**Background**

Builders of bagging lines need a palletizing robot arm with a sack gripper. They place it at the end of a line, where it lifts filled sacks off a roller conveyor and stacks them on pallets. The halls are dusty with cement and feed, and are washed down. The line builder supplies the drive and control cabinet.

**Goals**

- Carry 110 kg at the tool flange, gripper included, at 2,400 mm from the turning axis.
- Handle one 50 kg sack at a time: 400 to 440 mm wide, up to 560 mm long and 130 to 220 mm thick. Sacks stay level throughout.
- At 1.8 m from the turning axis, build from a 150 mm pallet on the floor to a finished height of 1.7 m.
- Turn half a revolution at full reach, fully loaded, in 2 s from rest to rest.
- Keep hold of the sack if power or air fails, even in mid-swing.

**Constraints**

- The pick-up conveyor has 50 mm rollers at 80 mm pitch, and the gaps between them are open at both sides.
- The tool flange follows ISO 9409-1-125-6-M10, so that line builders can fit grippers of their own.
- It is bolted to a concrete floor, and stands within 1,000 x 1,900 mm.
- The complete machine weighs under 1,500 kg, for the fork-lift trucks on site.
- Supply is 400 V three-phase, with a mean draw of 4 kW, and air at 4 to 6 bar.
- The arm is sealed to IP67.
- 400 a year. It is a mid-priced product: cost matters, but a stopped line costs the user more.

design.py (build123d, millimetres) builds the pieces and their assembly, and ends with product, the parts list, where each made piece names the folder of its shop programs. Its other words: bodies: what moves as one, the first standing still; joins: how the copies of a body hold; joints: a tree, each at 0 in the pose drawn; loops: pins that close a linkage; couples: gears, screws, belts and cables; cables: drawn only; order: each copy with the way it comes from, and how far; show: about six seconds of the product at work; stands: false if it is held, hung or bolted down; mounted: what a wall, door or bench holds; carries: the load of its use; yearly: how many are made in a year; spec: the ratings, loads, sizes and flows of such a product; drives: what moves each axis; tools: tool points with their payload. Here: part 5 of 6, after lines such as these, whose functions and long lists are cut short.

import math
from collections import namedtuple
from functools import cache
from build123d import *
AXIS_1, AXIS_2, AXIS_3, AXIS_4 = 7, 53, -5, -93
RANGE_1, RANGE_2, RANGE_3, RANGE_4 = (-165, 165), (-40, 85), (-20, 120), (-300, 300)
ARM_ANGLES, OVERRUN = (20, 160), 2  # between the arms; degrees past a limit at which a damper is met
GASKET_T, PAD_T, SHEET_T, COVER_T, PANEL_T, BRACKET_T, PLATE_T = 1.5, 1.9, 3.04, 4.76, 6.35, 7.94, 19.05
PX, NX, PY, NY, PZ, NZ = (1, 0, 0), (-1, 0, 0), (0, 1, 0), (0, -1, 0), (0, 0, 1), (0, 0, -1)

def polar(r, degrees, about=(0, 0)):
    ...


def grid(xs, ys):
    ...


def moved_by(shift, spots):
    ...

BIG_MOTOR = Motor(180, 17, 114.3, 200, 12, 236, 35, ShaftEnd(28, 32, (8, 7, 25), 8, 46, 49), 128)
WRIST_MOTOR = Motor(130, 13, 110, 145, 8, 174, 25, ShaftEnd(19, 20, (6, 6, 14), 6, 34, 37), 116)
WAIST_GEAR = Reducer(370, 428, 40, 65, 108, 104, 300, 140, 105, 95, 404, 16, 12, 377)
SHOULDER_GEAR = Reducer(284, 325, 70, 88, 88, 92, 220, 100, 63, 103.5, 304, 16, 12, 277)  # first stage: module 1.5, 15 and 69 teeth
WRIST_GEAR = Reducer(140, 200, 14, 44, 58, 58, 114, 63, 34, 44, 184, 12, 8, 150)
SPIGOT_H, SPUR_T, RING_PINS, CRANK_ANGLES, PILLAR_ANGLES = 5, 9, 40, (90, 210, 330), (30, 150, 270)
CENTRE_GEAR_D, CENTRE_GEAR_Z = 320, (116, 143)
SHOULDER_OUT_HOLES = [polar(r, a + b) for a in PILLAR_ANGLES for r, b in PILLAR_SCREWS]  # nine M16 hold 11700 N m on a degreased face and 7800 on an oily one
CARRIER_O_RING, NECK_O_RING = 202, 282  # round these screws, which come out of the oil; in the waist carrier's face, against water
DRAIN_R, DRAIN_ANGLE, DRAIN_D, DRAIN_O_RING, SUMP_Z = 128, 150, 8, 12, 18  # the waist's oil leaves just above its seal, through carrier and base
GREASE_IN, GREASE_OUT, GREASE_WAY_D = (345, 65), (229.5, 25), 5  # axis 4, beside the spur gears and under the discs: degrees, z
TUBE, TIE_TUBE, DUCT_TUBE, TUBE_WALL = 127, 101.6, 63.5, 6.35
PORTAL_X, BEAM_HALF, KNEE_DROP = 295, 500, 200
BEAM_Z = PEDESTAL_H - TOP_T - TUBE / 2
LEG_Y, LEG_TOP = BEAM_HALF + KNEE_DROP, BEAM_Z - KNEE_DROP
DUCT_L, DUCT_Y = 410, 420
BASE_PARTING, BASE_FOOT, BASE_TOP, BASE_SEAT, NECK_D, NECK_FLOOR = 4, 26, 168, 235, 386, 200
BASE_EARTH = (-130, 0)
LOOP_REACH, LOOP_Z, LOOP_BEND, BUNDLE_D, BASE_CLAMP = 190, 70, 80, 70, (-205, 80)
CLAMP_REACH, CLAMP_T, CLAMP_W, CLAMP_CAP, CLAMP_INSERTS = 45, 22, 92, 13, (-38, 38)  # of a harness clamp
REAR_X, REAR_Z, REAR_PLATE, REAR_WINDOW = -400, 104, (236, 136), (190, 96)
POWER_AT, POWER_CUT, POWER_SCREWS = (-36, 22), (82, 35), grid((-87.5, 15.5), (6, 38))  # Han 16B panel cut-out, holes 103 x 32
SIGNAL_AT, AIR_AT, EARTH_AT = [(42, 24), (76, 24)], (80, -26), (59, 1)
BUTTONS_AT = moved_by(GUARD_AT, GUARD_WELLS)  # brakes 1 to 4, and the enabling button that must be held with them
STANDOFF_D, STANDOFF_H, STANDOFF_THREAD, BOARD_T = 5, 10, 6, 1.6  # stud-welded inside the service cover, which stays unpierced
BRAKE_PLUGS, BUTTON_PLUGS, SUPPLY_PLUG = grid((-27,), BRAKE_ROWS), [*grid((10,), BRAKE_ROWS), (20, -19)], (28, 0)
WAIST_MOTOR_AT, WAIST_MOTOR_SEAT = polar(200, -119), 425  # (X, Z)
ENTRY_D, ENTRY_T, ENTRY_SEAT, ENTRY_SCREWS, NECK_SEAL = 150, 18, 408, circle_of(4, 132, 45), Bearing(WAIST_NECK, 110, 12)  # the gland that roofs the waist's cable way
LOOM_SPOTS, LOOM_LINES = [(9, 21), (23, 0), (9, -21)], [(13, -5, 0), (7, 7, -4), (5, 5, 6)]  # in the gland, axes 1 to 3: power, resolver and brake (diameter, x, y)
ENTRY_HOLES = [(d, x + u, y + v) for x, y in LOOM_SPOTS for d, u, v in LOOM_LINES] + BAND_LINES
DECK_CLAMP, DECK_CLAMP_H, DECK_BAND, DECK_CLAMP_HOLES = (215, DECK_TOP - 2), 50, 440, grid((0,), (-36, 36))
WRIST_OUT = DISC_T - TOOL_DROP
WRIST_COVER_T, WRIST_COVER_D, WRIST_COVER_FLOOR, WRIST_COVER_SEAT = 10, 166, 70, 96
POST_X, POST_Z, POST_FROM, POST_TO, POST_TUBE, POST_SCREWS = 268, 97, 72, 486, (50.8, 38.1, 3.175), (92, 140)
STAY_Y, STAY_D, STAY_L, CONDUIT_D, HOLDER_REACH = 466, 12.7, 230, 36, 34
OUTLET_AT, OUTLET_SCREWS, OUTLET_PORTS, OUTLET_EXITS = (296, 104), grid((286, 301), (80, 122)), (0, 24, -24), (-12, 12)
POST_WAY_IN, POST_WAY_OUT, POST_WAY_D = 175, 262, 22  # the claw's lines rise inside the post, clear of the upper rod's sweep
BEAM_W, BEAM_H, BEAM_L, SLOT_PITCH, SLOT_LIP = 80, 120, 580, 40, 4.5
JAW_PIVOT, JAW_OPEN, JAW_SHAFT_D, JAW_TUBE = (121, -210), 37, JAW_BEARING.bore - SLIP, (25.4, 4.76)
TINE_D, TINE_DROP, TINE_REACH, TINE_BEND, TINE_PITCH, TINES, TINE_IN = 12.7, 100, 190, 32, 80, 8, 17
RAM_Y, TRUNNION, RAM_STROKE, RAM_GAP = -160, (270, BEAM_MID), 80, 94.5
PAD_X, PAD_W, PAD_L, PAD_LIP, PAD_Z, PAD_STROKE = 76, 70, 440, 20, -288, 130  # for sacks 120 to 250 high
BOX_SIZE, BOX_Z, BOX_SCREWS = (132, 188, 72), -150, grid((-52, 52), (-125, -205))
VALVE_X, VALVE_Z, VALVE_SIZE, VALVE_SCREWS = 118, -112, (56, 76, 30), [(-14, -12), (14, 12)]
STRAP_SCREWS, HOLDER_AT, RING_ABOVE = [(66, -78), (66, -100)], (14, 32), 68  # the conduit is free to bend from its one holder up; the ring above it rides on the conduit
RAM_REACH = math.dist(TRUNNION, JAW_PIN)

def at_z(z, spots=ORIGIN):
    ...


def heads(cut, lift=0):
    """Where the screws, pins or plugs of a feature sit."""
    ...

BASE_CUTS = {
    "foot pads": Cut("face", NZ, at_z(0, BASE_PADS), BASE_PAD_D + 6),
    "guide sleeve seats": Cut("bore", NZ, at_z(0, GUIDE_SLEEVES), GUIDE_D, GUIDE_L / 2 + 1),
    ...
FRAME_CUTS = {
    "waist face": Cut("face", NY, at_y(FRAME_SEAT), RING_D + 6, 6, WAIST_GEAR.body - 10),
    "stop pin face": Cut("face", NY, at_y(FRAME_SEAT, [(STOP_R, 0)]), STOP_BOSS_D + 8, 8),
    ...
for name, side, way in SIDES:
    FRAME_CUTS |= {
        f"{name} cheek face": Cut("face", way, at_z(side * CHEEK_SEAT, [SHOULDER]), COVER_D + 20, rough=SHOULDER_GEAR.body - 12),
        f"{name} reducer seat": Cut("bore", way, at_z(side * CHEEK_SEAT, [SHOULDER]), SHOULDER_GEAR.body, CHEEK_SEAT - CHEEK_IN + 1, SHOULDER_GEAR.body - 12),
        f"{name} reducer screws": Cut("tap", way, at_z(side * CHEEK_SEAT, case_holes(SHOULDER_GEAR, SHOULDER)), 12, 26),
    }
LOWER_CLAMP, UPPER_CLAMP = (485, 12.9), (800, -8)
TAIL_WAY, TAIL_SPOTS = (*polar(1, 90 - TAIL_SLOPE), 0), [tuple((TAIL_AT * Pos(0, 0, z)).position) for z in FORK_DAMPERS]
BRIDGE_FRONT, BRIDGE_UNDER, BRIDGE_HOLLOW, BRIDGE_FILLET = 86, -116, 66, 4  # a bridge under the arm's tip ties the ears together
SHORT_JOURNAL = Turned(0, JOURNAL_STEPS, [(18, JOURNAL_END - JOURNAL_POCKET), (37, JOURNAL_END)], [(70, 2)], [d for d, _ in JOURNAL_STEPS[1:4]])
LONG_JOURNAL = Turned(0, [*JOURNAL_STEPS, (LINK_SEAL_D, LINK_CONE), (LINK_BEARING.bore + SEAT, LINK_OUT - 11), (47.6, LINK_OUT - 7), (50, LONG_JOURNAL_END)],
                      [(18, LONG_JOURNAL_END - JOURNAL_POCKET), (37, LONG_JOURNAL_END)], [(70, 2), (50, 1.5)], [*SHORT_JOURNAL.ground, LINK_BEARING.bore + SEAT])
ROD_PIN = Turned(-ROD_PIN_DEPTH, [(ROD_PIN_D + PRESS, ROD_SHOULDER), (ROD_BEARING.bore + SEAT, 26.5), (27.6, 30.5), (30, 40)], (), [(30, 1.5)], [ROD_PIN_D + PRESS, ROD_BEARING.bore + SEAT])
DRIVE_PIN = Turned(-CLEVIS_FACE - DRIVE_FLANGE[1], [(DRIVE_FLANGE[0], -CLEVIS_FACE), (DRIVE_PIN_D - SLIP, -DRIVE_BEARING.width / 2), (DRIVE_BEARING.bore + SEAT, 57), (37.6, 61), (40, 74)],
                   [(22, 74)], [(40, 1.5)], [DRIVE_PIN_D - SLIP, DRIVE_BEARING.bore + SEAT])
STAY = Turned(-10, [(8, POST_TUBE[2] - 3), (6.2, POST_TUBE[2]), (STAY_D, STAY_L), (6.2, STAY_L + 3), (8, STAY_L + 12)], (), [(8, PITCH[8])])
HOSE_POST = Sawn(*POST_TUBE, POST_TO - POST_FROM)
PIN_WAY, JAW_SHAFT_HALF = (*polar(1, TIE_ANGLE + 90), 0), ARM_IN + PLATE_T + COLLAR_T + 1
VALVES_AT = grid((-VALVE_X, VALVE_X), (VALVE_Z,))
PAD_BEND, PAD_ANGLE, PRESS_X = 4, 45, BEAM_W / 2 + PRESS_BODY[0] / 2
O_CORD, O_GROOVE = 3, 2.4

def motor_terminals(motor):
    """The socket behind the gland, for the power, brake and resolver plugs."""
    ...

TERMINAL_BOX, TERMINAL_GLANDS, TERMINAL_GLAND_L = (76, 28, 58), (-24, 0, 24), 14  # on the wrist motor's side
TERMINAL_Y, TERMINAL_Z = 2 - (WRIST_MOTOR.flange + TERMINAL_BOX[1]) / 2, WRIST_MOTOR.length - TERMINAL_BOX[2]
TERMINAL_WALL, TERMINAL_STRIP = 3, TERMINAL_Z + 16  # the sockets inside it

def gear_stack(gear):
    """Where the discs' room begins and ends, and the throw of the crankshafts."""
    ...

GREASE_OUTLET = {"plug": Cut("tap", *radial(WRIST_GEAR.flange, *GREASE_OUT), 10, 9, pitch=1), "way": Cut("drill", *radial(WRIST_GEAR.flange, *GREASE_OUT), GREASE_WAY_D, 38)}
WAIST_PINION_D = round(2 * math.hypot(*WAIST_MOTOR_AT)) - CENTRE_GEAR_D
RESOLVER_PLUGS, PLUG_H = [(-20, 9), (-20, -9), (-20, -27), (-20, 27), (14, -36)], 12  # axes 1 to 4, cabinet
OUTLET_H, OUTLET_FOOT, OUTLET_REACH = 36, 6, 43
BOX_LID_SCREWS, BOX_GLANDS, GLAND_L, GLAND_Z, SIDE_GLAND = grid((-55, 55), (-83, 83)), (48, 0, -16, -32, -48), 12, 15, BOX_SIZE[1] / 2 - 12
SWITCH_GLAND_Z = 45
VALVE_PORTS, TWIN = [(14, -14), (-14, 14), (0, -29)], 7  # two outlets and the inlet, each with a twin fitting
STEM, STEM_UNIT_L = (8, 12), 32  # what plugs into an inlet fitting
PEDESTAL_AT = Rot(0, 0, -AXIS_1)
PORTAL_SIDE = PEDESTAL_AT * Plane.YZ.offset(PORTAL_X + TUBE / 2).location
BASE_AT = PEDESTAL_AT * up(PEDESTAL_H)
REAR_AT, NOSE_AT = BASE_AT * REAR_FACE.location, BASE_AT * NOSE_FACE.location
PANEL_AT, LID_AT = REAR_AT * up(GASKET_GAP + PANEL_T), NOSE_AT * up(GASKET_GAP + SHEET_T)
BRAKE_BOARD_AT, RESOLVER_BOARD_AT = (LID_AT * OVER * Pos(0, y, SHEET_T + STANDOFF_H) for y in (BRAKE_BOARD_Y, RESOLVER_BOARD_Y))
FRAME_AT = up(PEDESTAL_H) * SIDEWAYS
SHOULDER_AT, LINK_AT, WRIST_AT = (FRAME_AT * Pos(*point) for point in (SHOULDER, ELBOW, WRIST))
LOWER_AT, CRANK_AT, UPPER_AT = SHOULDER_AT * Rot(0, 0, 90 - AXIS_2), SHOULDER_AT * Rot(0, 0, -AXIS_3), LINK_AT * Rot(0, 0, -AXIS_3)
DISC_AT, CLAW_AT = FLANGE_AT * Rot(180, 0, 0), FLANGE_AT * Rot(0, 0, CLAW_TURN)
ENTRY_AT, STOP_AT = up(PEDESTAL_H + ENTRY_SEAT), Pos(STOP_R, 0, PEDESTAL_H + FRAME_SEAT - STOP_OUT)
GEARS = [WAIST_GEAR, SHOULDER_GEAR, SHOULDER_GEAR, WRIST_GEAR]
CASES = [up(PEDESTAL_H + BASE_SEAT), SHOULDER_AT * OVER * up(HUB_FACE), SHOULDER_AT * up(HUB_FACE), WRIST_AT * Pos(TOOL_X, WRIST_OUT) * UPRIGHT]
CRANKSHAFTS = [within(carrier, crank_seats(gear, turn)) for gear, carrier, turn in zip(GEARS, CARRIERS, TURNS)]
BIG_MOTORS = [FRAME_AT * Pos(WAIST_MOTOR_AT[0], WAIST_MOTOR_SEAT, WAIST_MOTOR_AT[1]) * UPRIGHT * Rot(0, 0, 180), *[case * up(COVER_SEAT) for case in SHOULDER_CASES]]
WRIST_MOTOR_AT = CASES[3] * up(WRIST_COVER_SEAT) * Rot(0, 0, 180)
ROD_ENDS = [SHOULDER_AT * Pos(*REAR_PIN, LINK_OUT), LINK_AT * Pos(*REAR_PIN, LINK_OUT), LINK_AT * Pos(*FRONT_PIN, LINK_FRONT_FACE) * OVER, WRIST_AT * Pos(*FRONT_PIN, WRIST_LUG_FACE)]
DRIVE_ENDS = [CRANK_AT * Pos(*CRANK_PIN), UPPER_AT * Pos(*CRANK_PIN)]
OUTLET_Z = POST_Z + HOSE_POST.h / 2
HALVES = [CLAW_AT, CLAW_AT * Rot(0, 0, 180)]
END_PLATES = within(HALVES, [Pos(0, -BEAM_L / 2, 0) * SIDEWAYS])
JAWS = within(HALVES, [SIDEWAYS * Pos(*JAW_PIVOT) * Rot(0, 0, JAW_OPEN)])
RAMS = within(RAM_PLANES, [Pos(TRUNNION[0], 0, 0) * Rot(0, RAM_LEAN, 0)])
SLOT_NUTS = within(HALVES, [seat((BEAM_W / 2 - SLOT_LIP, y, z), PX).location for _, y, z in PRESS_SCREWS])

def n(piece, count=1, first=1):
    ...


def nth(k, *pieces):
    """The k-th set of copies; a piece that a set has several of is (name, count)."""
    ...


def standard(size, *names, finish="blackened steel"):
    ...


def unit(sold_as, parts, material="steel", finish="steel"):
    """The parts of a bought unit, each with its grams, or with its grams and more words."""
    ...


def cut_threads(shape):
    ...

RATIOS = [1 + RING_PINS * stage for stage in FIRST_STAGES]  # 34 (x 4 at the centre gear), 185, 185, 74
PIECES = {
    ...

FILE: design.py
    **standard("ISO4762 M10x70", "Flange screw"), **standard("ISO7089 M10", "Flange washer"),  # 300 HV: a screw's 48 kN press on the aluminium with 220 MPa
    **standard("ISO4762 M8x55", "Wrist case screw", finish="zinc steel"), **standard("ISO4762 M8x45", "Pad cylinder screw"), **standard("ISO4762 M8x35", "Jaw screw", finish="stainless steel"),
    **standard("ISO4762 M8x30", "Adapter screw", "End plate screw"), **standard("ISO4762 M8x25", "Wrist motor screw", "Tool disc screw"),
    **standard("ISO4762 M8x20", "Post screw"), **standard("ISO4762 M8x110", "Bracket screw"), **standard("ISO7040 M8", "Bracket nut"),
    **standard("ISO4762 M8x10", "Blanking screw"), **standard("ISO4026 M6x12", "Lever set screw"), **standard("ISO7380 M10x30", "Rod pin screw", finish="zinc steel"),
    **standard("ISO4762 M6x20", "Connector plate screw", "Wrist journal screw", "Strap screw"), **standard("ISO4762 M6x60", "Deck clamp screw"),
    **standard("ISO4762 M6x16", "Earth screw", finish="zinc steel"), **standard("ISO7040 M6", "Earth nut", finish="zinc steel"), **standard("ISO4762 M6x10", "Base earth screw", finish="zinc steel"),
    **standard("ISO4762 M8x35", "Pinion screw"), **standard("ISO4762 M6x30", "Wrist pinion screw"),
    **standard("ISO4762 M5x40", "Valve screw"), **standard("ISO4762 M5x30", "Box screw"), **standard("ISO4762 M5x16", "Collar screw"),
    **standard("ISO4762 M4x35", "Elbow cap screw", finish="stainless steel"), **standard("ISO4762 M4x18", "Guard screw", "Box lid screw", finish="stainless steel"), **standard("ISO4762 M4x10", "Socket screw"), **standard("ISO4762 M5x25", "Entry screw"), **standard("ISO4762 M3x10", "Outlet screw"),
    **standard("ISO7380 M8x16", "Holder screw"), **standard("ISO4762 M6x35", "Base clamp screw"),
    **standard("ISO4762 M6x80", "Lower clamp screw", finish="stainless steel"), **standard("ISO4762 M6x70", "Upper clamp screw", finish="stainless steel"),
    **standard("ISO7380 M6x16", "Drive pin screw", "Guide screw", finish="stainless steel"),
    **standard("ISO7380 M6x12", "Hatch screw", "Service cover screw", "Pad screw", finish="stainless steel"),
    **standard("ISO7380 M5x16", "Motor lid screw", "Wrist motor lid screw", finish="zinc steel"), **standard("ISO7380 M5x12", "Sleeve screw"), **standard("ISO7380 M3x6", "Board screw"),
    **standard("ROD M16x353", "Through rod"), **standard("ISO4032 M16", "Through rod nut"),  # class 10.9 and 10
    # A keyed mandrel presses each diamond pin in with its lands square to the line from the spigot or the round dowel.
    **unit("diamond locating pin 16x32, hardened and ground, shank p6", {"Carrier dowel": 37}, finish="blackened steel"),
    **unit("diamond locating pin 8x24, hardened and ground, shank p6", {"Adapter diamond pin": 8, "Disc dowel": 8}, finish="blackened steel"),
    **standard("ISO2338 10x70", "Tool dowel"),
    **standard("ISO2338 8x24", "Adapter dowel"), **standard("ISO4026 M5x8", "Nut set screw"),
    **{f"{name} O-ring": {"bought": f"ORING {bore}x{O_CORD}"} for name, bore in (("Carrier", CARRIER_O_RING), ("Neck", NECK_O_RING), ("Drain", DRAIN_O_RING))},
    **{f"{name} O-ring": {"bought": f"ORING {size.o_ring}x{O_CORD}"} for name, size in (("Waist", WAIST_GEAR), ("Shoulder", SHOULDER_GEAR), ("Wrist", WRIST_GEAR), ("Motor", BIG_MOTOR), ("Wrist motor", WRIST_MOTOR))},
}

for name, shape in (("Long journal", LONG_JOURNAL), ("Short journal", SHORT_JOURNAL), ("Rod pin", ROD_PIN), ("Drive pin", DRIVE_PIN), ("Stay", STAY)):
    PIECES[name]["threads"] = cut_threads(shape)
PIECES["Wrist case"]["threads"] = [{"male": False, "d": 10, "pitch": 1, "from": list(GREASE_OUTLET["plug"].spots[0]), "to": list(heads(GREASE_OUTLET["plug"], -9)[0].position)}]

# ================================================================ what moves as one
DRIVE_SETS = [("Waist", 1, "Motor", 1), ("Shoulder", 1, "Motor", 2), ("Shoulder", 2, "Motor", 3), ("Wrist", 1, "Wrist motor", 1)]
PINION_SCREWS = [*n("Pinion screw", 3), "Wrist pinion screw-1"]


def motor_shell(axis):
    *_, motor, k = DRIVE_SETS[axis - 1]
    return nth(k, f"{motor} housing", f"{motor} stator", f"{motor} brake", f"{motor} resolver", (f"{motor} bearing", 2))


def case_side(axis):
    gear, k, *_ = DRIVE_SETS[axis - 1]
    return nth(k, f"{gear} case", (f"{gear} main bearing outer", 2), f"{gear} oil seal")


def carrier_side(axis):
    gear, k, *_ = DRIVE_SETS[axis - 1]
    return nth(k, f"{gear} carrier", (f"{gear} main bearing inner", 2))


def fixed_side(axis):
    gear, k, motor, m = DRIVE_SETS[axis - 1]
    return [*case_side(axis), f"{gear} O-ring-{k}", *motor_shell(axis), *nth(m, f"{motor} O-ring", (f"{motor} screw", 4), f"{motor} gasket", f"{motor} lid", (f"{motor} lid screw", 4))]


def rod_pin(k):
    return nth(k, "Rod pin", "Rod pin screw", "Thrust washer", "Rod bearing inner", "Rod nut")


def drive_pin(k):
    return nth(k, "Drive pin", "Drive bearing inner", "Drive sleeve", "Drive pin nut", ("Drive pin screw", 3))


ROD_EYES = (("Rod seal", 2), ("Rod bearing outer", 2), ("Rod circlip", 2), ("Rod cap", 2))
CARRIER_SCREWS = ("Shoulder carrier screw", len(SHOULDER_OUT_HOLES))
ADAPTER_PINS = ["Adapter dowel-1", "Adapter diamond pin-1"]
BODIES = {
    "base": ["Base-1"],
    "frame": ["Frame-1", *fixed_side(1), *fixed_side(2), *fixed_side(3), *n("Waist case screw", 16), "Neck seal-1", "Stop pin-1", "Stop buffer-1", "Stop pin screw-1", *n("Oil plug", 5), *n("Damper", 5),
              *n("Gear cover", 2), *n("Gear cover screw", 32), "Deck clamp-1", *n("Deck clamp screw", 2), *rod_pin(1), "Entry insert-1", *n("Cable entry", 2), *n("Entry screw", 4), "Datum plug-1"],
    "lower arm": ["Lower arm-1", *carrier_side(2), *nth(1, CARRIER_SCREWS), "Carrier dowel-2", "Carrier O-ring-1", *n("Damper", 3, 6), "Harness clamp-1", "Clamp cap-1", *n("Lower clamp screw", 2),
                  "Support bearing outer-1", "Arm seal-3", "Blanking screw-1", *n("Arm bearing cone", 2), "Long journal-1",
                  "Short journal-1", *n("Journal nut", 2), "Through rod-1", *n("Through rod washer", 2), *n("Through rod nut", 2), "Elbow gasket-1", "Elbow cap-1", *n("Elbow cap screw", 4), *n("Link bearing cone", 2), "Link nut-1"],
    "crank": ["Crank-1", *carrier_side(3), *nth(2, CARRIER_SCREWS), "Carrier dowel-3", "Carrier O-ring-2", "Stub-1", "Support bearing inner-1", *drive_pin(1)],
    "upper arm": ["Upper arm-1", *n("Arm circlip", 2), *n("Tip circlip", 2), *n("Arm bearing cup", 2), *n("Arm seal", 2), *n("Tip bearing cup", 2), *n("Tip seal", 2),
                  "Harness clamp-2", "Clamp cap-2", *n("Upper clamp screw", 2), "Blanking screw-2", *drive_pin(2)],
    "parallel rod": ["Parallel rod-1", *n("Drive bearing outer", 2), *n("Drive circlip", 4), *n("Guide ring", 4), *n("Drive seal", 4)],
    "link": ["Elbow link-1", "Link circlip-1", *n("Link bearing cup", 2), "Link seal-1", "Elbow gasket-2", "Elbow cap-2", *n("Elbow cap screw", 4, 5), *rod_pin(2), *rod_pin(3)],
    "lower rod": ["Lower rod-1", *nth(1, *ROD_EYES)],
    "upper rod": ["Upper rod-1", *nth(2, *ROD_EYES)],
    "wrist": ["Wrist housing-1", *fixed_side(4), *n("Tip bearing cone", 2), *n("Tip shim", 2), *n("Wrist journal", 2), *n("Wrist journal screw", 8), *n("Wrist cap", 2), "Wrist cover-1", *n("Wrist case screw", 12),
              *rod_pin(4), "Hose post-1", "Post cap-1", *n("Post screw", 2), "Stay-1", *n("Grommet", 2), *n("Conduit holder", 2), "Wear ring-1", "Tool outlet-1", *n("Outlet screw", 4), *n("Grease plug", 2)],
    "claw": ["Tool disc-1", *carrier_side(4), *n("Tool disc screw", 6), "Disc dowel-1", "Claw hub-1", "Tool dowel-1", "Adapter plate-1", *n("Flange screw", 6), "Claw beam-1", *n("Slot nut", len(SLOT_NUTS)),
             *n("Flange washer", 6), *ADAPTER_PINS, *n("Adapter nut", 4), *n("Nut set screw", 4),
             *n("Adapter screw", 8), *n("End plate", 2), *n("End plate screw", 8), "Junction box-1", "Junction box lid-1", *n("Box lid screw", 4), *n("Box screw", 4), *n("Valve", 2), *n("Valve screw", 4), "Hose strap-1",
             *n("Strap screw", 2), "Holder screw-1", "Conduit holder-3", "Wear ring-2", *n("Jaw bearing outer", 4), *n("Cylinder bracket", 4), *n("Bracket screw", 4), *n("Bracket nut", 4), *n("Trunnion bush", 4),
             *n("Pad cylinder", 2), *n("Pad cylinder screw", 8), "Check valve-1", "Pressure switch-1"],
    "centre gear": ["Centre gear-1", *n("Centre bearing outer", 2)],
}


def point(place, at=(0, 0, 0)):
    return [round(v, 4) for v in (place * Pos(at)).position]


def towards(place, way=PZ):
    return [round(v, 6) for v in ((place * Pos(way)).position - place.position).normalized()]


def hinge(name, fixed, moving, place, axis=None, span=None):
    return {"name": name, "type": "hinge", "on": fixed, "moves": moving, "at": point(place), "axis": axis or towards(place), **({"range": span} if span else {})}


def travel(limits, pose, sign=1):
    return sorted(sign * (limit - pose) for limit in limits)


# The arms can stand 20 to 160 degrees apart, and the controller keeps them within 25 to 155, so axis 2 has its whole range
# only with axis 3 near 22 degrees, and axis 3 nearly all of its own only with axis 2 near 50. It also keeps wrist and claw off the frame, the base and the pedestal.
# Axis 4 turns +-300; with this claw the controller holds it to the +-180 that palletizing needs, for which 1.35 m of conduit are free.
ARM_ANGLE = 90 + AXIS_2 - AXIS_3
JOINTS = [
    hinge("axis 1", "base", "frame", CASES[0], PZ, travel(RANGE_1, AXIS_1)),
    hinge("axis 2", "frame", "lower arm", CASES[1], PY, travel(RANGE_2, AXIS_2)) | {"after": {"axis 3": 22.5 - AXIS_3}},
    hinge("axis 3", "frame", "crank", CASES[2], PY, travel(RANGE_3, AXIS_3)) | {"after": {"axis 2": 50 - AXIS_2}},
    hinge("elbow", "lower arm", "upper arm", LINK_AT, PY, travel(ARM_ANGLES, ARM_ANGLE, -1)),
    hinge("crank pin", "crank", "parallel rod", DRIVE_ENDS[0], PY, travel(ARM_ANGLES, ARM_ANGLE)),
    hinge("frame lug", "frame", "lower rod", ROD_ENDS[0], PY, travel(RANGE_2, AXIS_2)),
    hinge("link pivot", "lower arm", "link", LINK_AT, PY, travel(RANGE_2, AXIS_2, -1)),
    hinge("link pin", "link", "upper rod", ROD_ENDS[2], PY, travel(RANGE_3, AXIS_3)),
    hinge("wrist pivot", "upper arm", "wrist", WRIST_AT, PY, travel(RANGE_3, AXIS_3, -1)),
    hinge("axis 4", "wrist", "claw", CASES[3], PZ, travel(RANGE_4, AXIS_4)),
    hinge("centre gear", "frame", "centre gear", CASES[0]),
]
LOOPS = [{"between": pair, "at": point(place), "axis": PY} for pair, place in (
    (["parallel rod", "upper arm"], DRIVE_ENDS[1]), (["lower rod", "link"], ROD_ENDS[1]), (["upper rod", "wrist"], ROD_ENDS[3]))]
COUPLES = [{"follows": "centre gear", "drive": "axis 1", "ratio": -RATIOS[0], "between": ["Centre gear-1", "Waist carrier-1"], "unit": True},
           {"follows": "rotor 1", "drive": "centre gear", "ratio": -CENTRE_GEAR_D / WAIST_PINION_D, "between": ["Waist pinion-1", "Centre gear-1"], "unit": True}]
DRIVES, JOINS = [], []
for axis, (gear, k, motor, m), output, (rated, peak, speed) in zip((1, 2, 3, 4), DRIVE_SETS, ("base", "lower arm", "crank", "claw"),
                                                                   ((2200, 5500, 145), (3000, 7000, 110), (3000, 7000, 120), (245, 600, 400))):
    rotor, shafts, wheels = f"rotor {axis}", nth(k, (f"{gear} crankshaft", 3)), nth(k, (f"{gear} cycloid disc", 2))
    BODIES[rotor] = [f"{motor} rotor-{m}", f"{motor} key-{m}", f"{gear} pinion-{k}", PINION_SCREWS[axis - 1]]
    JOINTS.append(hinge(rotor, "wrist" if axis == 4 else "frame", rotor, [*BIG_MOTORS, WRIST_MOTOR_AT][axis - 1]))
    JOINS.append([f"{gear} pinion-{k}", f"{motor} rotor-{m}", "press"])
    DRIVES.append({"joint": f"axis {axis}", "by": [f"{motor} stator-{m}", f"{motor} rotor-{m}"], "rated": rated, "peak": peak, "speed": speed, "brake": True})
    for letter, shaft, place in zip("abc", shafts, CRANKSHAFTS[axis - 1]):
        name = f"crankshaft {axis}{letter}"
        BODIES[name] = [shaft]
        JOINTS.append(hinge(name, output, name, place))
        if axis == 1:
            COUPLES.append({"follows": name, "drive": "centre gear", "ratio": -RING_PINS / RATIOS[0], "between": [shaft, "Centre gear-1"], "unit": True})
        else:
            COUPLES.append({"follows": name, "drive": f"axis {axis}", "ratio": RING_PINS * (1 if axis == 3 else -1), "between": [shaft, f"{gear} carrier-{k}"], "unit": True})
    if axis > 1:
        COUPLES.append({"follows": rotor, "drive": f"crankshaft {axis}a", "ratio": -RATIOS[axis - 1] / RING_PINS, "between": [f"{gear} pinion-{k}", shafts[0]], "unit": True})
    for letter, wheel, side in zip("ab", wheels, (1, -1)):
        name = f"disc {axis}{letter}"
        BODIES[name] = [wheel]
        JOINTS.append(hinge(name, f"crankshaft {axis}a", name, CRANKSHAFTS[axis - 1][0] * Pos(side * gear_stack(GEARS[axis - 1])[2], 0)))
        COUPLES.append({"follows": name, "drive": f"crankshaft {axis}a", "ratio": -1, "between": [wheel, shafts[0]], "unit": True})
for k, jaw, ram, half in zip((1, 2), JAWS, RAMS, HALVES):
    BODIES |= {
        f"jaw {k}": nth(k, "Jaw shaft", ("Shaft plug", 2), ("Jaw arm", 2), "Jaw lever", "Lever bush", "Lever set screw", ("Cross pin", 2), ("Jaw bearing inner", 2), ("Shaft spacer", 2), ("Shaft collar", 2), ("Collar screw", 2), "Tie rod", "Tine bar",
                        ("Jaw screw", 6), ("Tine", TINES), ("Tine washer", TINES), ("Tine screw", TINES), "Side guide", ("Guide washer", 3), ("Guide screw", 3)),
        f"cylinder {k}": [f"Jaw cylinder-{k}"], f"piston {k}": nth(k, "Jaw piston", "Clevis pin", "Clevis circlip"), f"pad {k}": nth(k, "Pad piston", "Top pad", ("Pad screw", 2))}
    JOINTS += [hinge(f"jaw {k}", "claw", f"jaw {k}", jaw, towards(jaw, NZ), [0, JAW_OPEN]), hinge(f"trunnion {k}", "claw", f"cylinder {k}", ram, towards(ram, PY), [-1, 12]),
               {"name": f"grip {k}", "type": "slide", "on": f"cylinder {k}", "moves": f"piston {k}", "at": point(ram), "axis": towards(ram, NZ), "range": [0, RAM_STROKE]},
               {"name": f"pad {k}", "type": "slide", "on": "claw", "moves": f"pad {k}", "at": point(half, (PRESS_X, 0, PAD_Z)), "axis": NZ, "range": [0, PAD_STROKE]}]
    LOOPS.append({"between": [f"piston {k}", f"jaw {k}"], "at": point(ram, (0, 0, -RAM_REACH)), "axis": towards(ram, PY)})
    DRIVES += [{"joint": f"grip {k}", "by": nth(k, "Jaw cylinder", "Jaw piston"), "rated": 1550, "peak": 1870, "speed": 200},  # at 5 and at 6 bar
               {"joint": f"pad {k}", "by": nth(k, "Pad cylinder", "Pad piston"), "rated": 245, "peak": 290, "speed": 300}]


def joined(how, holder, *copies):
    return [[copy, holder, how] for copy in copies]


# The pedestal is MAG-welded, its studs arc-welded. The outer rings in the rods are a push fit between circlips or a circlip and a shoulder.
# Seals, dowels and spring pins are drawn at the size of their holes
for k in (1, 2, 3, 4):
    JOINS += joined("weld", f"Portal knee-{k}", f"Portal leg-{k}", f"Portal beam-{(k + 1) // 2}", f"Knee tie-{2 - k % 2}") + joined("weld", f"Foot-{k}", f"Portal leg-{k}")
for k in (1, 2):
    JOINS += [*joined("weld", f"Portal beam-{k}", *n("Cross beam", 2), "Top plate-1"),
              *joined("press", ("Lower rod-1", "Upper rod-1")[k - 1], *nth(k, ("Rod seal", 2), ("Rod cap", 2))),
              *joined("press", ("Long journal-1", "Short journal-1")[k - 1], f"Arm bearing cone-{k}"),
              *joined("press", f"Drive pin-{k}", f"Drive bearing inner-{k}"), *joined("press", f"End plate-{k}", *(f"Jaw bearing outer-{j}" for j in ((1, 4), (2, 3))[k - 1])),
              *joined("press", f"Jaw shaft-{k}", *nth(k, ("Cross pin", 2), ("Shaft plug", 2))), *joined("clamp", f"Jaw shaft-{k}", *nth(k, ("Shaft collar", 2))),
              *joined("press", f"Jaw lever-{k}", f"Lever bush-{k}"), *joined("snap", f"Clevis pin-{k}", f"Clevis circlip-{k}"),
              *joined("glue", f"Jaw shaft-{k}", *nth(k, ("Jaw bearing inner", 2)))]  # retaining compound
for k, lug in enumerate(("Frame-1", "Elbow link-1", "Elbow link-1", "Wrist housing-1"), 1):
    JOINS += joined("press", lug, f"Rod pin-{k}") + joined("press", f"Rod pin-{k}", f"Rod bearing inner-{k}") + joined("press", f"Cylinder bracket-{k}", f"Trunnion bush-{k}")
JOINS += [
    *joined("weld", "Portal beam-2", "Cable duct-1", *n("Weld stud", 2, 3)), *joined("weld", "Portal leg-3", "Weld stud-1"), *joined("weld", "Portal knee-3", "Weld stud-2"),
    *joined("weld", "Service cover-1", *n("Standoff", 8)), *joined("press", "Base-1", "Carrier dowel-1"), *joined("press", "Frame-1", "Neck seal-1", "Datum plug-1"),
    *joined("press", "Lower arm-1", "Carrier dowel-2", "Support bearing outer-1", "Arm seal-3", "Long journal-1", "Short journal-1"),
    *joined("press", "Crank-1", "Carrier dowel-3", "Stub-1"), *joined("press", "Stub-1", "Support bearing inner-1"),
    *joined("press", "Upper arm-1", *n("Arm bearing cup", 2), *n("Arm seal", 2), *n("Tip bearing cup", 2), *n("Tip seal", 2)),
    *joined("press", "Parallel rod-1", *n("Drive seal", 4)),
    *joined("press", "Elbow link-1", *n("Link bearing cup", 2), "Link seal-1"), *joined("press", "Long journal-1", *n("Link bearing cone", 2)),
    *joined("press", "Wrist housing-1", *n("Wrist cap", 2)), *joined("press", "Tool disc-1", "Disc dowel-1"), *joined("press", "Claw hub-1", "Tool dowel-1"),
    *joined("press", "Adapter plate-1", *ADAPTER_PINS), *joined("press", "Hose post-1", "Post cap-1"),
    *joined("glue", "Resolver board-1", "Battery-1"),  # on an adhesive pad
    *joined("press", "Valve-1", "Pressure switch-1"), *joined("press", "Valve-2", "Check valve-1"),  # pushed into the fittings, whose collets are left off
]


# ================================================================ order of assembly
def step(copies, way=None, far=60):
    return {"put": [copies] if isinstance(copies, str) else copies, **({"from": way, "travel": far} if way else {})}


def group(name, *steps):
    return {"group": name, "steps": list(steps)}


def reducer(axis):
    gear, k, *_ = DRIVE_SETS[axis - 1]
    return [*case_side(axis), *carrier_side(axis), *nth(k, (f"{gear} crankshaft", 3), (f"{gear} cycloid disc", 2)), *(BODIES["centre gear"] + n("Centre bearing inner", 2) if axis == 1 else [])]


def fit_motor(axis, way, far):
    gear, k, motor, m = DRIVE_SETS[axis - 1]
    back = [-v for v in way]
    return [group(f"motor {axis}", step([*motor_shell(axis), f"{motor} rotor-{m}", f"{motor} key-{m}"]), step(f"{gear} pinion-{k}", back), step(PINION_SCREWS[axis - 1], back, 130),
                  step(f"{motor} O-ring-{m}", back, 100)),
            step(f"@motor {axis}", way, far), step(nth(m, (f"{motor} screw", 4)), way), step(f"{motor} gasket-{m}", way, 20), step(f"{motor} lid-{m}", way, 20),
            step(nth(m, (f"{motor} lid screw", 4)), way, 30)]


def fit_shoulder(k, way):
    return [group(f"shoulder reducer {k}", step(reducer(k + 1)), step(f"Carrier O-ring-{k}", [-v for v in way], 20)), step(f"@shoulder reducer {k}", way, 140),
            step(nth(k, CARRIER_SCREWS), way, 150), step(f"Shoulder O-ring-{k}", way), step(f"Gear cover-{k}", way),
            step(nth(k, ("Gear cover screw", 16)) + n("Oil plug", 2, 2 * k), way, 90), *fit_motor(k + 1, way, 80)]


def fit_rod_pin(k):
    out, back = towards(ROD_ENDS[k - 1]), towards(ROD_ENDS[k - 1], NZ)
    return [step(f"Rod pin-{k}", out), step(f"Rod pin screw-{k}", back, 50), step(f"Thrust washer-{k}", out)]


def fill_eye(k, way):
    return [step(f"Rod seal-{k}", way), step(nth(k, "Rod bearing outer", "Rod bearing inner"), way), step(f"Rod circlip-{k}", way, 30)]


def close_eye(k, way):
    return [step(f"Rod nut-{k}", way, 30), step(f"Rod cap-{k}", way, 20)]


def pin_rod(k):
    return [step(f"Drive pin-{k}", NY, 160), step(nth(k, ("Drive pin screw", 3)), NY, 30), step(f"Drive sleeve-{k}", PY, 80), step(f"Drive pin nut-{k}", PY, 30)]


def fit_cylinders(k):
    out, front, back = (towards(HALVES[k - 1], way) for way in (PX, NY, PY))
    a, b = 2 * k - 1, 2 * k
    return [step(nth(k, "Pad cylinder", "Pad piston"), out), step(nth(k, ("Pad cylinder screw", 4)), out),
            group(f"ram {k}", step(f"Cylinder bracket-{a}"), step(f"Trunnion bush-{a}", front, 20), step(nth(k, "Jaw cylinder", "Jaw piston"), front, 30),
                  step(f"Trunnion bush-{b}", front, 20), step(f"Cylinder bracket-{b}", front, 30)),
            step(f"@ram {k}", out), step(n(("Bracket screw", "Bracket nut")[k - 1], 4), out, 120)]


def fit_jaw(k):
    jaw, a, b = JAWS[k - 1], 2 * k - 1, 2 * k
    front, back, out, top, down, pin = (towards(jaw, way) for way in (PZ, NZ, PX, PY, NY, [-v for v in PIN_WAY]))
    return [group(f"lever {k}", step(f"Jaw lever-{k}"), step(f"Lever bush-{k}", front, 30)), step(f"@lever {k}", NZ, 80), step(f"Jaw shaft-{k}", front, 720),
            step(f"Tie rod-{k}", front, 720), step(f"Clevis pin-{k}", front, 45), step(f"Clevis circlip-{k}", back, 10),
            step(f"Shaft spacer-{a}", front), step(f"Jaw arm-{a}", front), step(f"Shaft spacer-{b}", back), step(f"Jaw arm-{b}", back), step(nth(k, ("Cross pin", 2)), pin, 65),
            *[group(f"collar {j}", step(f"Shaft collar-{j}"), step(f"Collar screw-{j}", top)) for j in (a, b)], step(f"@collar {a}", front, 30), step(f"@collar {b}", back, 30),
            step(f"Shaft plug-{a}", front, 20), step(f"Shaft plug-{b}", back, 20), step(f"Lever set screw-{k}", pin, 20), step(f"Jaw screw-{6 * k - 5}", front), step(f"Jaw screw-{6 * k - 2}", back),
            group(f"rake {k}", step(f"Tine bar-{k}"), step(nth(k, ("Tine", TINES)), down), step(nth(k, ("Tine washer", TINES)), out, 20), step(nth(k, ("Tine screw", TINES)), out, 40),
                  step(f"Side guide-{k}", top, 120), step(nth(k, ("Guide washer", 3)), top, 30), step(nth(k, ("Guide screw", 3)), top, 30)),
            step(f"@rake {k}", down, 80), step(n("Jaw screw", 2, 6 * k - 4), front), step(n("Jaw screw", 2, 6 * k - 1), back)]


def led_in(copy, place, *moves):
    """A piece that reaches its seat round corners; the moves lead out from there, in the frame of place."""
    return {"put": [copy], "path": [[round(v, 3) for v in (place * Pos(*move)).position - place.position] for move in moves]}


REAR, NOSE, INTO_NOSE, CLAW_FRONT, CLAW_BACK = towards(REAR_AT), towards(NOSE_AT), towards(NOSE_AT, NZ), towards(CLAW_AT, NY), towards(CLAW_AT, PY)
ALONG, BACK_OF_ARM = towards(PEDESTAL_AT, PX), towards(LOWER_AT, PY)
# The harness is one piece, and only the base's clamp is closed on it at the bench. Its far ends go in at the rear window and up through the sleeve,
# and the gland is closed round them above the deck. Once the arms hang, six lines are drawn through both; saddle and cap of each arm's clamp
# then go in through a side window, and two screws from outside close and fasten them.
ORDER = [
    group("pedestal", step("Portal beam-1"), step(n("Cross beam", 2), ALONG), step("Portal beam-2", ALONG), step(n("Portal knee", 4), NZ), step(n("Knee tie", 2), NZ, 200),
          step(n("Portal leg", 4), NZ), step(n("Foot", 4), NZ), step(["Cable duct-1", *n("Weld stud", 4)], ALONG), step("Top plate-1", PZ), step(n("Conduit holder", 4, 4), ALONG)),
    step("@pedestal"), step(n("Guide sleeve", 2), PZ),
    group("waist", step(reducer(1)), step("Waist O-ring-1", PZ, 120), step("Frame-1", PZ, 130), step(n("Waist case screw", 16), NZ), step("Neck seal-1", PZ, 30),
          group("stop", step("Stop pin-1"), step("Stop buffer-1", PZ, 160)), step("@stop", NZ, 110), step("Stop pin screw-1", PZ),
          step(["Neck O-ring-1", "Drain O-ring-1"], NZ, 20), *fit_rod_pin(1)),
    group("foot", step("Base-1"), step("Cable sleeve-1", PZ), step([*n("Sleeve screw", 3), "Carrier dowel-1"], PZ, 40), step("@waist", PZ, 220), step(n("Waist carrier screw", 12), NZ, 280),
          step("Drain plug-1", towards(BASE_AT, BASE_CUTS["drain plug"].way), 30), step("Datum plug-1", towards(FRAME_AT, FRAME_CUTS["waist datum"].way), 20),
          step("Base earth screw-1", NZ, 230), led_in("Base clamp-1", BASE_AT, (-20, 0, 0), (0, -68, REAR_Z - LOOP_Z), (-220, 0, 0)), step(n("Base clamp screw", 2), REAR, 240),
          step("Entry insert-1", PZ, 40), led_in("Cable entry-1", ENTRY_AT, (45, 0, 0), (0, 0, 40)), led_in("Cable entry-2", ENTRY_AT, (-45, 0, 0), (0, 0, 40)), step(n("Entry screw", 4), PZ, 40),
          step("Hatch gasket-1", NZ, 30), step("Hatch cover-1", NZ, 30), step(n("Hatch screw", 8), NZ, 30)),
    step("@foot", PZ), *[step(nth(corner, (piece, 2)), PZ, 180) for piece in ("Base washer", "Base bolt") for corner in (1, 2, 3, 4)],
    step(["Oil plug-1", *n("Damper", 5), "Deck clamp-1"], PZ, 30), step(n("Deck clamp screw", 2), PZ, 80),
    group("crank", step("Crank-1"), step("Stub-1", PY), step("Support bearing inner-1", PY, 30), step("Carrier dowel-3", NY, 30)),
    group("lower arm", step("Lower arm-1"), step("Support bearing outer-1", NY), step("Arm seal-3", NY, 20), step("Carrier dowel-2", PY, 30),
          step("Damper-6", BACK_OF_ARM, 40), step(n("Damper", 2, 7), towards(LOWER_AT, TAIL_WAY), 40),
          step("Blanking screw-1", towards(LOWER_AT, NY), 20), step("@crank", NY, 80)),
    step("@lower arm", PZ, 420), *fit_shoulder(1, PY), *fit_shoulder(2, NY), *fit_motor(1, PZ, 100),
    group("upper arm", step("Upper arm-1"), *[one for k, way in ((1, NY), (2, PY)) for one in (
        step(nth(k, "Arm circlip", "Tip circlip"), way), step(nth(k, "Arm bearing cup", "Arm bearing cone"), way), step(nth(k, "Tip bearing cup", "Tip bearing cone"), way),
        step(nth(k, "Arm seal", "Tip seal"), way, 20))], step("Blanking screw-2", towards(UPPER_AT, NY), 40)),
    step("@upper arm", PZ, 200), step("Long journal-1", NY, 140), step("Short journal-1", PY, 140), step("Through rod-1", PY, 380),
    *[step(f"{piece}-{k}", way, 110) for piece in ("Through rod washer", "Through rod nut", "Journal nut") for k, way in ((1, NY), (2, PY))], step("Elbow gasket-1", PY, 30), step("Elbow cap-1", PY, 30), step(n("Elbow cap screw", 4), PY),
    group("parallel rod", step("Parallel rod-1"), step(["Drive circlip-2", "Drive circlip-4"], PY, 30), *[step(nth(k, "Drive bearing outer", "Drive bearing inner"), NY) for k in (1, 2)],
          step(["Drive circlip-1", "Drive circlip-3"], NY, 30), *[step([f"{piece}-{k}", f"{piece}-{k + 2}"], way, 20) for piece in ("Guide ring", "Drive seal") for k, way in ((1, NY), (2, PY))]),
    step("@parallel rod", BACK_OF_ARM, 160), *pin_rod(1), *pin_rod(2),
    group("wrist", step("Wrist housing-1"), *fit_rod_pin(4), step("Wrist cover-1", NZ), group("wrist reducer", step(reducer(4)), step("Wrist O-ring-1", PZ)),
          step("@wrist reducer", NZ), step(n("Wrist case screw", 12), NZ, 80), step("Tool disc-1", NZ, 30), step([*n("Tool disc screw", 6), "Disc dowel-1"], NZ, 50), *fit_motor(4, PZ, 200),
          *[step(f"Grease plug-{k}", towards(CASES[3], (*polar(1, degrees), 0)), 50) for k, (degrees, _) in enumerate((GREASE_IN, GREASE_OUT), 1)]),
    *[group(f"wrist journal {k}", step(f"Wrist journal-{k}"), step(f"Tip shim-{k}", way, 70)) for k, way in ((1, PY), (2, NY))],
    step("@wrist", PX, 160), *[one for k, way in ((1, NY), (2, PY)) for one in (step(f"@wrist journal {k}", way, 90), step(nth(k, ("Wrist journal screw", 4)), way, 40), step(f"Wrist cap-{k}", way, 20))],
    led_in("Harness clamp-1", LOWER_AT, (0, -34, 0), (0, 0, 180)), led_in("Clamp cap-1", LOWER_AT, (0, -12, 0), (0, 0, 180)), step(n("Lower clamp screw", 2), BACK_OF_ARM, 90),
    led_in("Harness clamp-2", UPPER_AT, (36, 21, 0), (0, 0, 130)) | {  # flat through the front window, then stood up
        "turn": {"at": point(UPPER_AT, (UPPER_CLAMP[0] + CLAMP_T / 2, UPPER_CLAMP[1], 0)), "axis": PY, "angle": 90}},
    led_in("Clamp cap-2", UPPER_AT, (30, 0, 0), (30, -18, 0), (0, 0, 130)), step(n("Upper clamp screw", 2), towards(UPPER_AT, NY), 80),
    group("upper rod", step("Upper rod-1"), *fill_eye(3, PY), *fill_eye(4, NY)),
    group("link", step("Elbow link-1"), *fit_rod_pin(2), *fit_rod_pin(3), step("Link circlip-1", NY),
          step(nth(1, "Link bearing cup", "Link bearing cone"), PY), step(nth(2, "Link bearing cup", "Link bearing cone"), NY),
          step("Link seal-1", PY, 20), step("@upper rod", PY), *close_eye(3, PY)),
    step("@link", NY, 100), step("Link nut-1", NY, 30), step("Elbow gasket-2", NY, 30), step("Elbow cap-2", NY, 30), step(n("Elbow cap screw", 4, 5), NY), *close_eye(4, NY),
    group("lower rod", step("Lower rod-1"), *fill_eye(1, NY), *fill_eye(2, NY)), step("@lower rod", NY), *close_eye(1, NY), *close_eye(2, NY),
    group("connectors", step("Connector plate-1"), step(["Power socket-1", *n("Signal socket", 2), "Air inlet-1", *n("Brake button", 5), "Earth screw-1"], REAR), step(n("Socket screw", 4), REAR, 40),
          step("Button guard-1", REAR, 30), step(n("Guard screw", 2), REAR, 40), step("Earth nut-1", towards(REAR_AT, NZ), 30)),
    step("Connector gasket-1", REAR), step("@connectors", REAR), step(n("Connector plate screw", 6), REAR, 40),
    group("boards", step("Service cover-1"), step(n("Standoff", 8), INTO_NOSE, 20), step("Brake board-1", INTO_NOSE, 20), step(["Resolver board-1", "Battery-1"], INTO_NOSE, 20), step(n("Board screw", 8), INTO_NOSE, 30)),
    step("Service gasket-1", NOSE), step("@boards", NOSE), step(n("Service cover screw", 6), NOSE, 30),
    step("Hose post-1", PX), step(n("Post screw", 2), PX, 90), step("Stay-1", PX, 80), step(["Conduit holder-1", "Grommet-1"], NX, 30), step(["Conduit holder-2", "Grommet-2", "Wear ring-1"], PX, 30),
    step("Post cap-1", PZ, 20), step("Tool outlet-1", NY), step(n("Outlet screw", 4), NY),
    group("hub", step("Claw hub-1"), step("Tool dowel-1", PZ, 30)), step("@hub", NZ),
    group("adapter", step("Adapter plate-1"), step(ADAPTER_PINS, NZ, 30)), step("@adapter", NZ), step(n("Flange washer", 6), NZ, 30), step(n("Flange screw", 6), NZ, 100),
    *[group(f"end plate {k}", step(f"End plate-{k}"), *[step(nth(j, "Jaw bearing outer", "Jaw bearing inner"), way, 30) for j in bearings]) for k, way, bearings in ((1, CLAW_FRONT, (1, 4)), (2, CLAW_BACK, (2, 3)))],
    group("front end", step("@end plate 1"), step("Hose strap-1", CLAW_BACK), step(n("Strap screw", 2), CLAW_BACK, 30), step("Conduit holder-3", CLAW_FRONT), step("Holder screw-1", CLAW_BACK, 30),
          step(n("Valve", 2), CLAW_FRONT), step(n("Valve screw", 4), CLAW_FRONT), step(["Check valve-1", "Pressure switch-1"], CLAW_FRONT, 20)),
    group("claw", step("Claw beam-1"), step(n("Slot nut", len(SLOT_NUTS)) + n("Adapter nut", 4), CLAW_BACK, 600), step(n("Nut set screw", 4), PZ, 30),
          step("@front end", CLAW_FRONT), step(n("End plate screw", 4), CLAW_FRONT), step("@end plate 2", CLAW_BACK),
          step(n("End plate screw", 4, 5), CLAW_BACK), step("Junction box-1", CLAW_FRONT), step(n("Box screw", 4), CLAW_BACK, 40),
          step("Junction box lid-1", CLAW_FRONT), step(n("Box lid screw", 4), CLAW_FRONT, 30),
          *fit_cylinders(1), *fit_cylinders(2), *fit_jaw(1), *fit_jaw(2), step(n("Top pad", 2), NZ), step(n("Pad screw", 4), NZ, 30)),
    step("@claw", NZ, 250), *[{"put": [screw], "path": [[0, 0, 175], [500, 0, 0]]} for screw in n("Adapter screw", 8)], step("Wear ring-2", CLAW_FRONT),
]

# ================================================================ cables and air lines
def via(body, place, *points):
    return [(body, (place * Pos(*at)).position) for at in points]


def laid(corners, radius, aside=(0, 0, 0)):
    """Straight runs with round corners; aside is the cable's place in its loom at the start."""
    ways = [(b - a).normalized() for (_, a), (_, b) in zip(corners, corners[1:])]
    aside = Vector(aside)
    stops = [(corners[0][0], corners[0][1] + aside, ways[0])]
    for (body, corner), before, after in zip(corners[1:], ways, ways[1:]):
        angle = before.get_angle(after)
        back = radius * math.tan(math.radians(angle / 2))
        stops.append((body, corner - before * back + aside, before))
        aside = aside.rotate(Axis((0, 0, 0), before.cross(after)), angle)
        stops.append((body, corner + after * back + aside, after))
    stops.append((corners[-1][0], corners[-1][1] + aside, ways[-1]))
    return [[body, [round(v, 2) for v in at], [round(v, 4) for v in way]] for body, at, way in stops]


BEND_RATIO, LOOM_BEND = 3.3, 50
BLACK_CABLE, GREY_CABLE, EARTH_WIRE, BLUE_TUBE = "black rubber", "#d8d8d8 plastic", "#9ab520 plastic", "#1c78d0 plastic"


def cable(d, finish, corners, onward=()):
    return {"d": d, "finish": finish, "through": [*laid(corners, BEND_RATIO * d), *onward]}


def from_panel(spot, behind, straight=70):
    return via("base", PANEL_AT, (*spot, -behind), (*spot, -behind - straight))


def from_board(place, spot, plug_h, straight):
    return via("base", place, (*spot, BOARD_T + plug_h), (*spot, BOARD_T + straight))


def through_waist(line, finish, source, straight, onward):
    """From its source to the clamp in the base, round the loop and up to the gland."""
    d, x, y = ENTRY_HOLES[line]
    turns = [(0, 0), (0, -LOOP_REACH), (LOOP_REACH, -LOOP_REACH), (LOOP_REACH, BASE_CLAMP[1]), BASE_CLAMP]
    hanging = laid(via("frame", ENTRY_AT, (0, 0, 0)) + in_plane("base", BASE_AT, LOOP_Z, *turns), LOOP_BEND, (x, y))
    (_, clamp, way), *loop = [[body, at, [-v for v in way]] for body, at, way in reversed(hanging)]
    return cable(d, finish, source + [("base", Vector(clamp) - Vector(way) * straight), ("base", Vector(clamp))], loop + onward)


def into_motor(body, place, motor, straight):
    x, y, z = motor_terminals(motor)
    return via(body, place, (x, y - straight, z), (x, y, z))


def in_plane(body, place, z, *spots):
    return via(body, place, *at_z(z, spots))


def from_nose(lane, straight):
    """Loose over the harness loop, with enough slack to lift the service cover and unplug its boards."""
    y, z = 140 + 10 * (lane % 4), 118 + 16 * (lane // 4)
    return via("base", BASE_AT, (130 + y, -90, z), (50 + y, y, z), (BASE_CLAMP[0] - straight, y, z))


def motor_leads(axis):
    """Power, resolver and brake: where each comes from, and its straight run into the clamp."""
    return [(from_panel(POWER_PINS[axis - 1], 24, 40), POWER_RUN),
            (from_board(RESOLVER_BOARD_AT, RESOLVER_PLUGS[axis - 1], PLUG_H, (44, 44, 44, 64)[axis - 1]) + from_nose(axis - 1, RESOLVER_RUN), RESOLVER_RUN),
            (from_board(BRAKE_BOARD_AT, BRAKE_PLUGS[axis - 1], 0, (30, 30, 30, 72)[axis - 1]) + from_nose(axis + 3, BRAKE_RUN), BRAKE_RUN)]


# the harness inside the base, the frame and the arms
ENTRY_TOP, LOOM_Y = ENTRY_SEAT + ENTRY_T, 478
POWER_PINS = moved_by(POWER_AT, ((-10, -8), (10, -8), (30, -8), (10, 9), (-30, 9), (30, 11)))  # motors 1 to 4, brakes, earth
POWER_RUN, RESOLVER_RUN, BRAKE_RUN = 60, 40, 30  # straight into the clamp
LOOM_WAYS = [[(28, LOOM_Y, -340), (WAIST_MOTOR_AT[0], 560, -345)], *[[(215, LOOM_Y, side * 95), (242, 472, side * 240)] for side in (-1, 1)]]
CABLES = []
for axis, (x, y), way, motor in zip((1, 2, 3), LOOM_SPOTS, LOOM_WAYS, BIG_MOTORS):
    loom = via("frame", FRAME_AT, (x, ENTRY_TOP, -y), (x, LOOM_Y, -y), *way) + into_motor("frame", motor, BIG_MOTOR, 106)
    for line, (lead, (_, *aside)) in enumerate(zip(motor_leads(axis), LOOM_LINES), 3 * axis - 3):
        CABLES.append(through_waist(line, GREY_CABLE, *lead, laid(loom, LOOM_BEND, aside)))


def up_the_arm(line, finish, source, straight, onward):
    """One of six lines that lie side by side, with a loop of slack under the shoulder."""
    (d, x, y), lower, upper = ENTRY_HOLES[line], LOWER_CLAMP[1] - CLAMP_REACH, UPPER_CLAMP[1] + CLAMP_REACH
    band = [*in_plane("frame", FRAME_AT, -y, (x, ENTRY_TOP), (x, 515), (90, 515), (170, DECK_BAND), (335, DECK_BAND), (335, 524)),
            *in_plane("lower arm", LOWER_AT, -y, (-215, -118), (-200, -63), (150, -63), (400, lower), (700, lower)),
            *in_plane("upper arm", UPPER_AT, -y, (36, -69), (88, -36), (118, 95), (620, 56), (740, upper), (842, upper))]
    return through_waist(line, finish, source, straight, laid(band + onward, BEND_RATIO * d))


SLACK_DIP, SLACK_RISE = -232, BRIDGE_FRONT + 10  # the wrist motor's lines hang in a loop under the housing's bridge and rise in front of it

for line, (lead, x, drop) in enumerate(zip(motor_leads(4), TERMINAL_GLANDS, (82, 62, 44)), 9):
    z, level = -ENTRY_HOLES[line][2], WRIST_OUT + WRIST_COVER_SEAT + TERMINAL_Z - drop
    slack = via("wrist", WRIST_AT, (20, SLACK_DIP, z + 10), (SLACK_RISE, SLACK_DIP, z), (SLACK_RISE, level, z - 4), (170, level, TERMINAL_Y))
    CABLES.append(up_the_arm(line, BLACK_CABLE, *lead, slack + via("wrist", WRIST_MOTOR_AT, (x, TERMINAL_Y, TERMINAL_Z - drop), (x, TERMINAL_Y, TERMINAL_STRIP))))
TOOL_LINES = [(12, BLACK_CABLE, (SIGNAL_AT[0][0] - 4.2, SIGNAL_AT[0][1])), (13, BLACK_CABLE, (SIGNAL_AT[0][0] + 4.2, SIGNAL_AT[0][1])), (14, BLUE_TUBE, AIR_AT)]
TOOL_LOOPS = [((112, -252), (146, -60), 208), ((98, -240), (124, -50), 190), ((90, -208), (206, -20), 216)]  # dip, rise and last corner beside the wrist
OUTLET_MID = OUTLET_Z + OUTLET_H / 2
for (line, finish, socket), port, (dip, rise, x) in zip(TOOL_LINES, OUTLET_PORTS, TOOL_LOOPS):
    y, z = OUTLET_AT[1] + port, -ENTRY_HOLES[line][2]
    slack = via("wrist", WRIST_AT, (*dip, OUTLET_MID - z), (*rise, OUTLET_MID - z), (x, y, OUTLET_MID), (OUTLET_AT[0] - OUTLET_REACH, y, OUTLET_MID))
    CABLES.append(up_the_arm(line, finish, from_panel(socket, 22, 40), POWER_RUN, in_plane("upper arm", UPPER_AT, z, (925, -56), (985, -68)) + slack))
CABLES += [
    cable(8, GREY_CABLE, from_panel(SIGNAL_AT[1], 22) + via("base", BASE_AT, (0, -130, 135), (240, -130, 135), (320, -30, 50)) + from_board(RESOLVER_BOARD_AT, RESOLVER_PLUGS[4], PLUG_H, 60)[::-1]),
    cable(7, GREY_CABLE, from_panel(POWER_PINS[4], 24) + via("base", BASE_AT, (-200, 130, 140), (250, 130, 110)) + from_board(BRAKE_BOARD_AT, SUPPLY_PLUG, 0, 34)[::-1]),
    cable(4, EARTH_WIRE, from_panel(POWER_PINS[5], 24, 22) + from_panel(EARTH_AT, 16, 30)[::-1]),  # the earth wires' ring lugs left off
    cable(4, EARTH_WIRE, from_panel(EARTH_AT, 16) + via("base", BASE_AT, (*BASE_EARTH, 152), (*BASE_EARTH, NECK_FLOOR - 6))),
    *[cable(4, BLACK_CABLE, from_panel(button, 28, 20) + via("base", BASE_AT, *[(x, 80 - button[0] / 4, z) for x, z in ((-300, 144), (-190, 144), (-100, 110), (250, 110))]) + from_board(BRAKE_BOARD_AT, plug, 0, 62)[::-1]) for button, plug in zip(BUTTONS_AT, BUTTON_PLUGS)],
]

# the conduit from the post to the claw; a cable and an air tube run in it
CONDUIT_X, CONDUIT_FROM, CONDUIT_CROWN, CONDUIT_END = POST_X - HOLDER_REACH, 335, 592, (HOLDER_AT[0], 16, HOLDER_REACH)
CONDUIT_FAR = POST_X + STAY_L + HOLDER_REACH
CONDUIT_BELLY = [[body, point(WRIST_AT, at), towards(WRIST_AT, way)] for body, at, way in (  # slack for axis 4
    ("wrist", (525, 285, 200), (-0.25, -0.2, 0.95)), ("wrist", (425, 255, 610), (-0.05, -0.8, 0.6)), ("claw", (370, 70, 635), (-0.75, -0.6, -0.25)), ("claw", (255, -15, 415), (-0.25, -0.25, -0.95)))]
CABLES.append(cable(CONDUIT_D, "black plastic", in_plane("wrist", WRIST_AT, POST_Z, (CONDUIT_X, CONDUIT_FROM), (CONDUIT_X, CONDUIT_CROWN), (CONDUIT_FAR, CONDUIT_CROWN), (CONDUIT_FAR, 408)),
                    [*CONDUIT_BELLY, *laid(via("claw", END_PLATES[0], (HOLDER_AT[0], HOLDER_AT[1] + RING_ABOVE + 14, HOLDER_REACH), CONDUIT_END), 0)]))
CABLES.append(cable(CONDUIT_D, "black plastic", in_plane("base", PORTAL_SIDE, HOLDER_REACH, (-LEG_Y, 40), (-LEG_Y, LEG_TOP), (-BEAM_HALF, BEAM_Z), (DUCT_Y - DUCT_TUBE / 2, BEAM_Z))))  # along the pedestal
THROUGH_POST = [*grid((POST_X + HOSE_POST.w / 2,), (POST_WAY_IN, POST_WAY_OUT)), (CONDUIT_X, POST_WAY_OUT), (CONDUIT_X, CONDUIT_FROM)]
for finish, port, out, side in zip((BLACK_CABLE, BLUE_TUBE), OUTLET_EXITS, (376, 367), (-4.3, 4.3)):
    y, z = OUTLET_AT[1] + port, POST_Z + side
    CABLES.append(cable(8, finish, via("wrist", WRIST_AT, (OUTLET_AT[0] + OUTLET_REACH, y, OUTLET_MID), (out, y, OUTLET_MID), *at_z(z, [(out, POST_WAY_IN), *THROUGH_POST]))))


def on_claw(*points):
    return via("claw", CLAW_AT, *points)


def from_valve(valve, port, side, level):
    """Out of a push-in fitting, and up over the end plate."""
    x, z = (a + b for a, b in zip(VALVES_AT[valve - 1], VALVE_PORTS[port]))
    return x + side, on_claw((x + side, FITTING_Y, z), (x + side, FITTING_Y - 24, z), (x + side, FITTING_Y - 24, level))


PLATE_Y, GLAND_TOP = -BEAM_L / 2 - PLATE_T, BOX_Z + BOX_SIZE[1] / 2 + GLAND_L
FITTING_Y, GLAND_Y = PLATE_Y - VALVE_SIZE[2] - 14, PLATE_Y - GLAND_Z
INLET_Z, LEAD_Z = VALVE_Z + VALVE_PORTS[2][1], -10
FEED_UNDER_BOX = [(VALVE_X - TWIN, FITTING_Y, INLET_Z), (VALVE_X - TWIN, FITTING_Y - 28, INLET_Z), (80, FITTING_Y - 28, -180), (76, -345, -252)]
STEM_X, STEM_Y, SWITCH_GLAND = VALVE_X + TWIN, FITTING_Y - STEM_UNIT_L, (BOX_GLANDS[-1], PLATE_Y - SWITCH_GLAND_Z)
CABLES += [
    cable(8, BLACK_CABLE, on_claw(*[(x, GLAND_Y, z) for x, z in ((CONDUIT_END[0] + 10, CONDUIT_END[1]), (CONDUIT_END[0] + 10, 2), (BOX_GLANDS[0], -30), (BOX_GLANDS[0], GLAND_TOP))])),
    cable(8, BLUE_TUBE, on_claw((CONDUIT_END[0] - 6, GLAND_Y, CONDUIT_END[1]), (CONDUIT_END[0] - 6, GLAND_Y, -4), (10, -396, -56), (44, STEM_Y - 28, -160),
                                (STEM_X, STEM_Y - 28, INLET_Z), (STEM_X, STEM_Y, INLET_Z))),
    cable(4, BLACK_CABLE, on_claw((-STEM_X, STEM_Y, INLET_Z), (-STEM_X, STEM_Y - 15, INLET_Z), (-85, STEM_Y - 15, -26), (*SWITCH_GLAND, -26), (*SWITCH_GLAND, GLAND_TOP))),
    cable(8, "black plastic", on_claw(*FEED_UNDER_BOX, *[(-x, y, z) for x, y, z in reversed(FEED_UNDER_BOX)])),
]
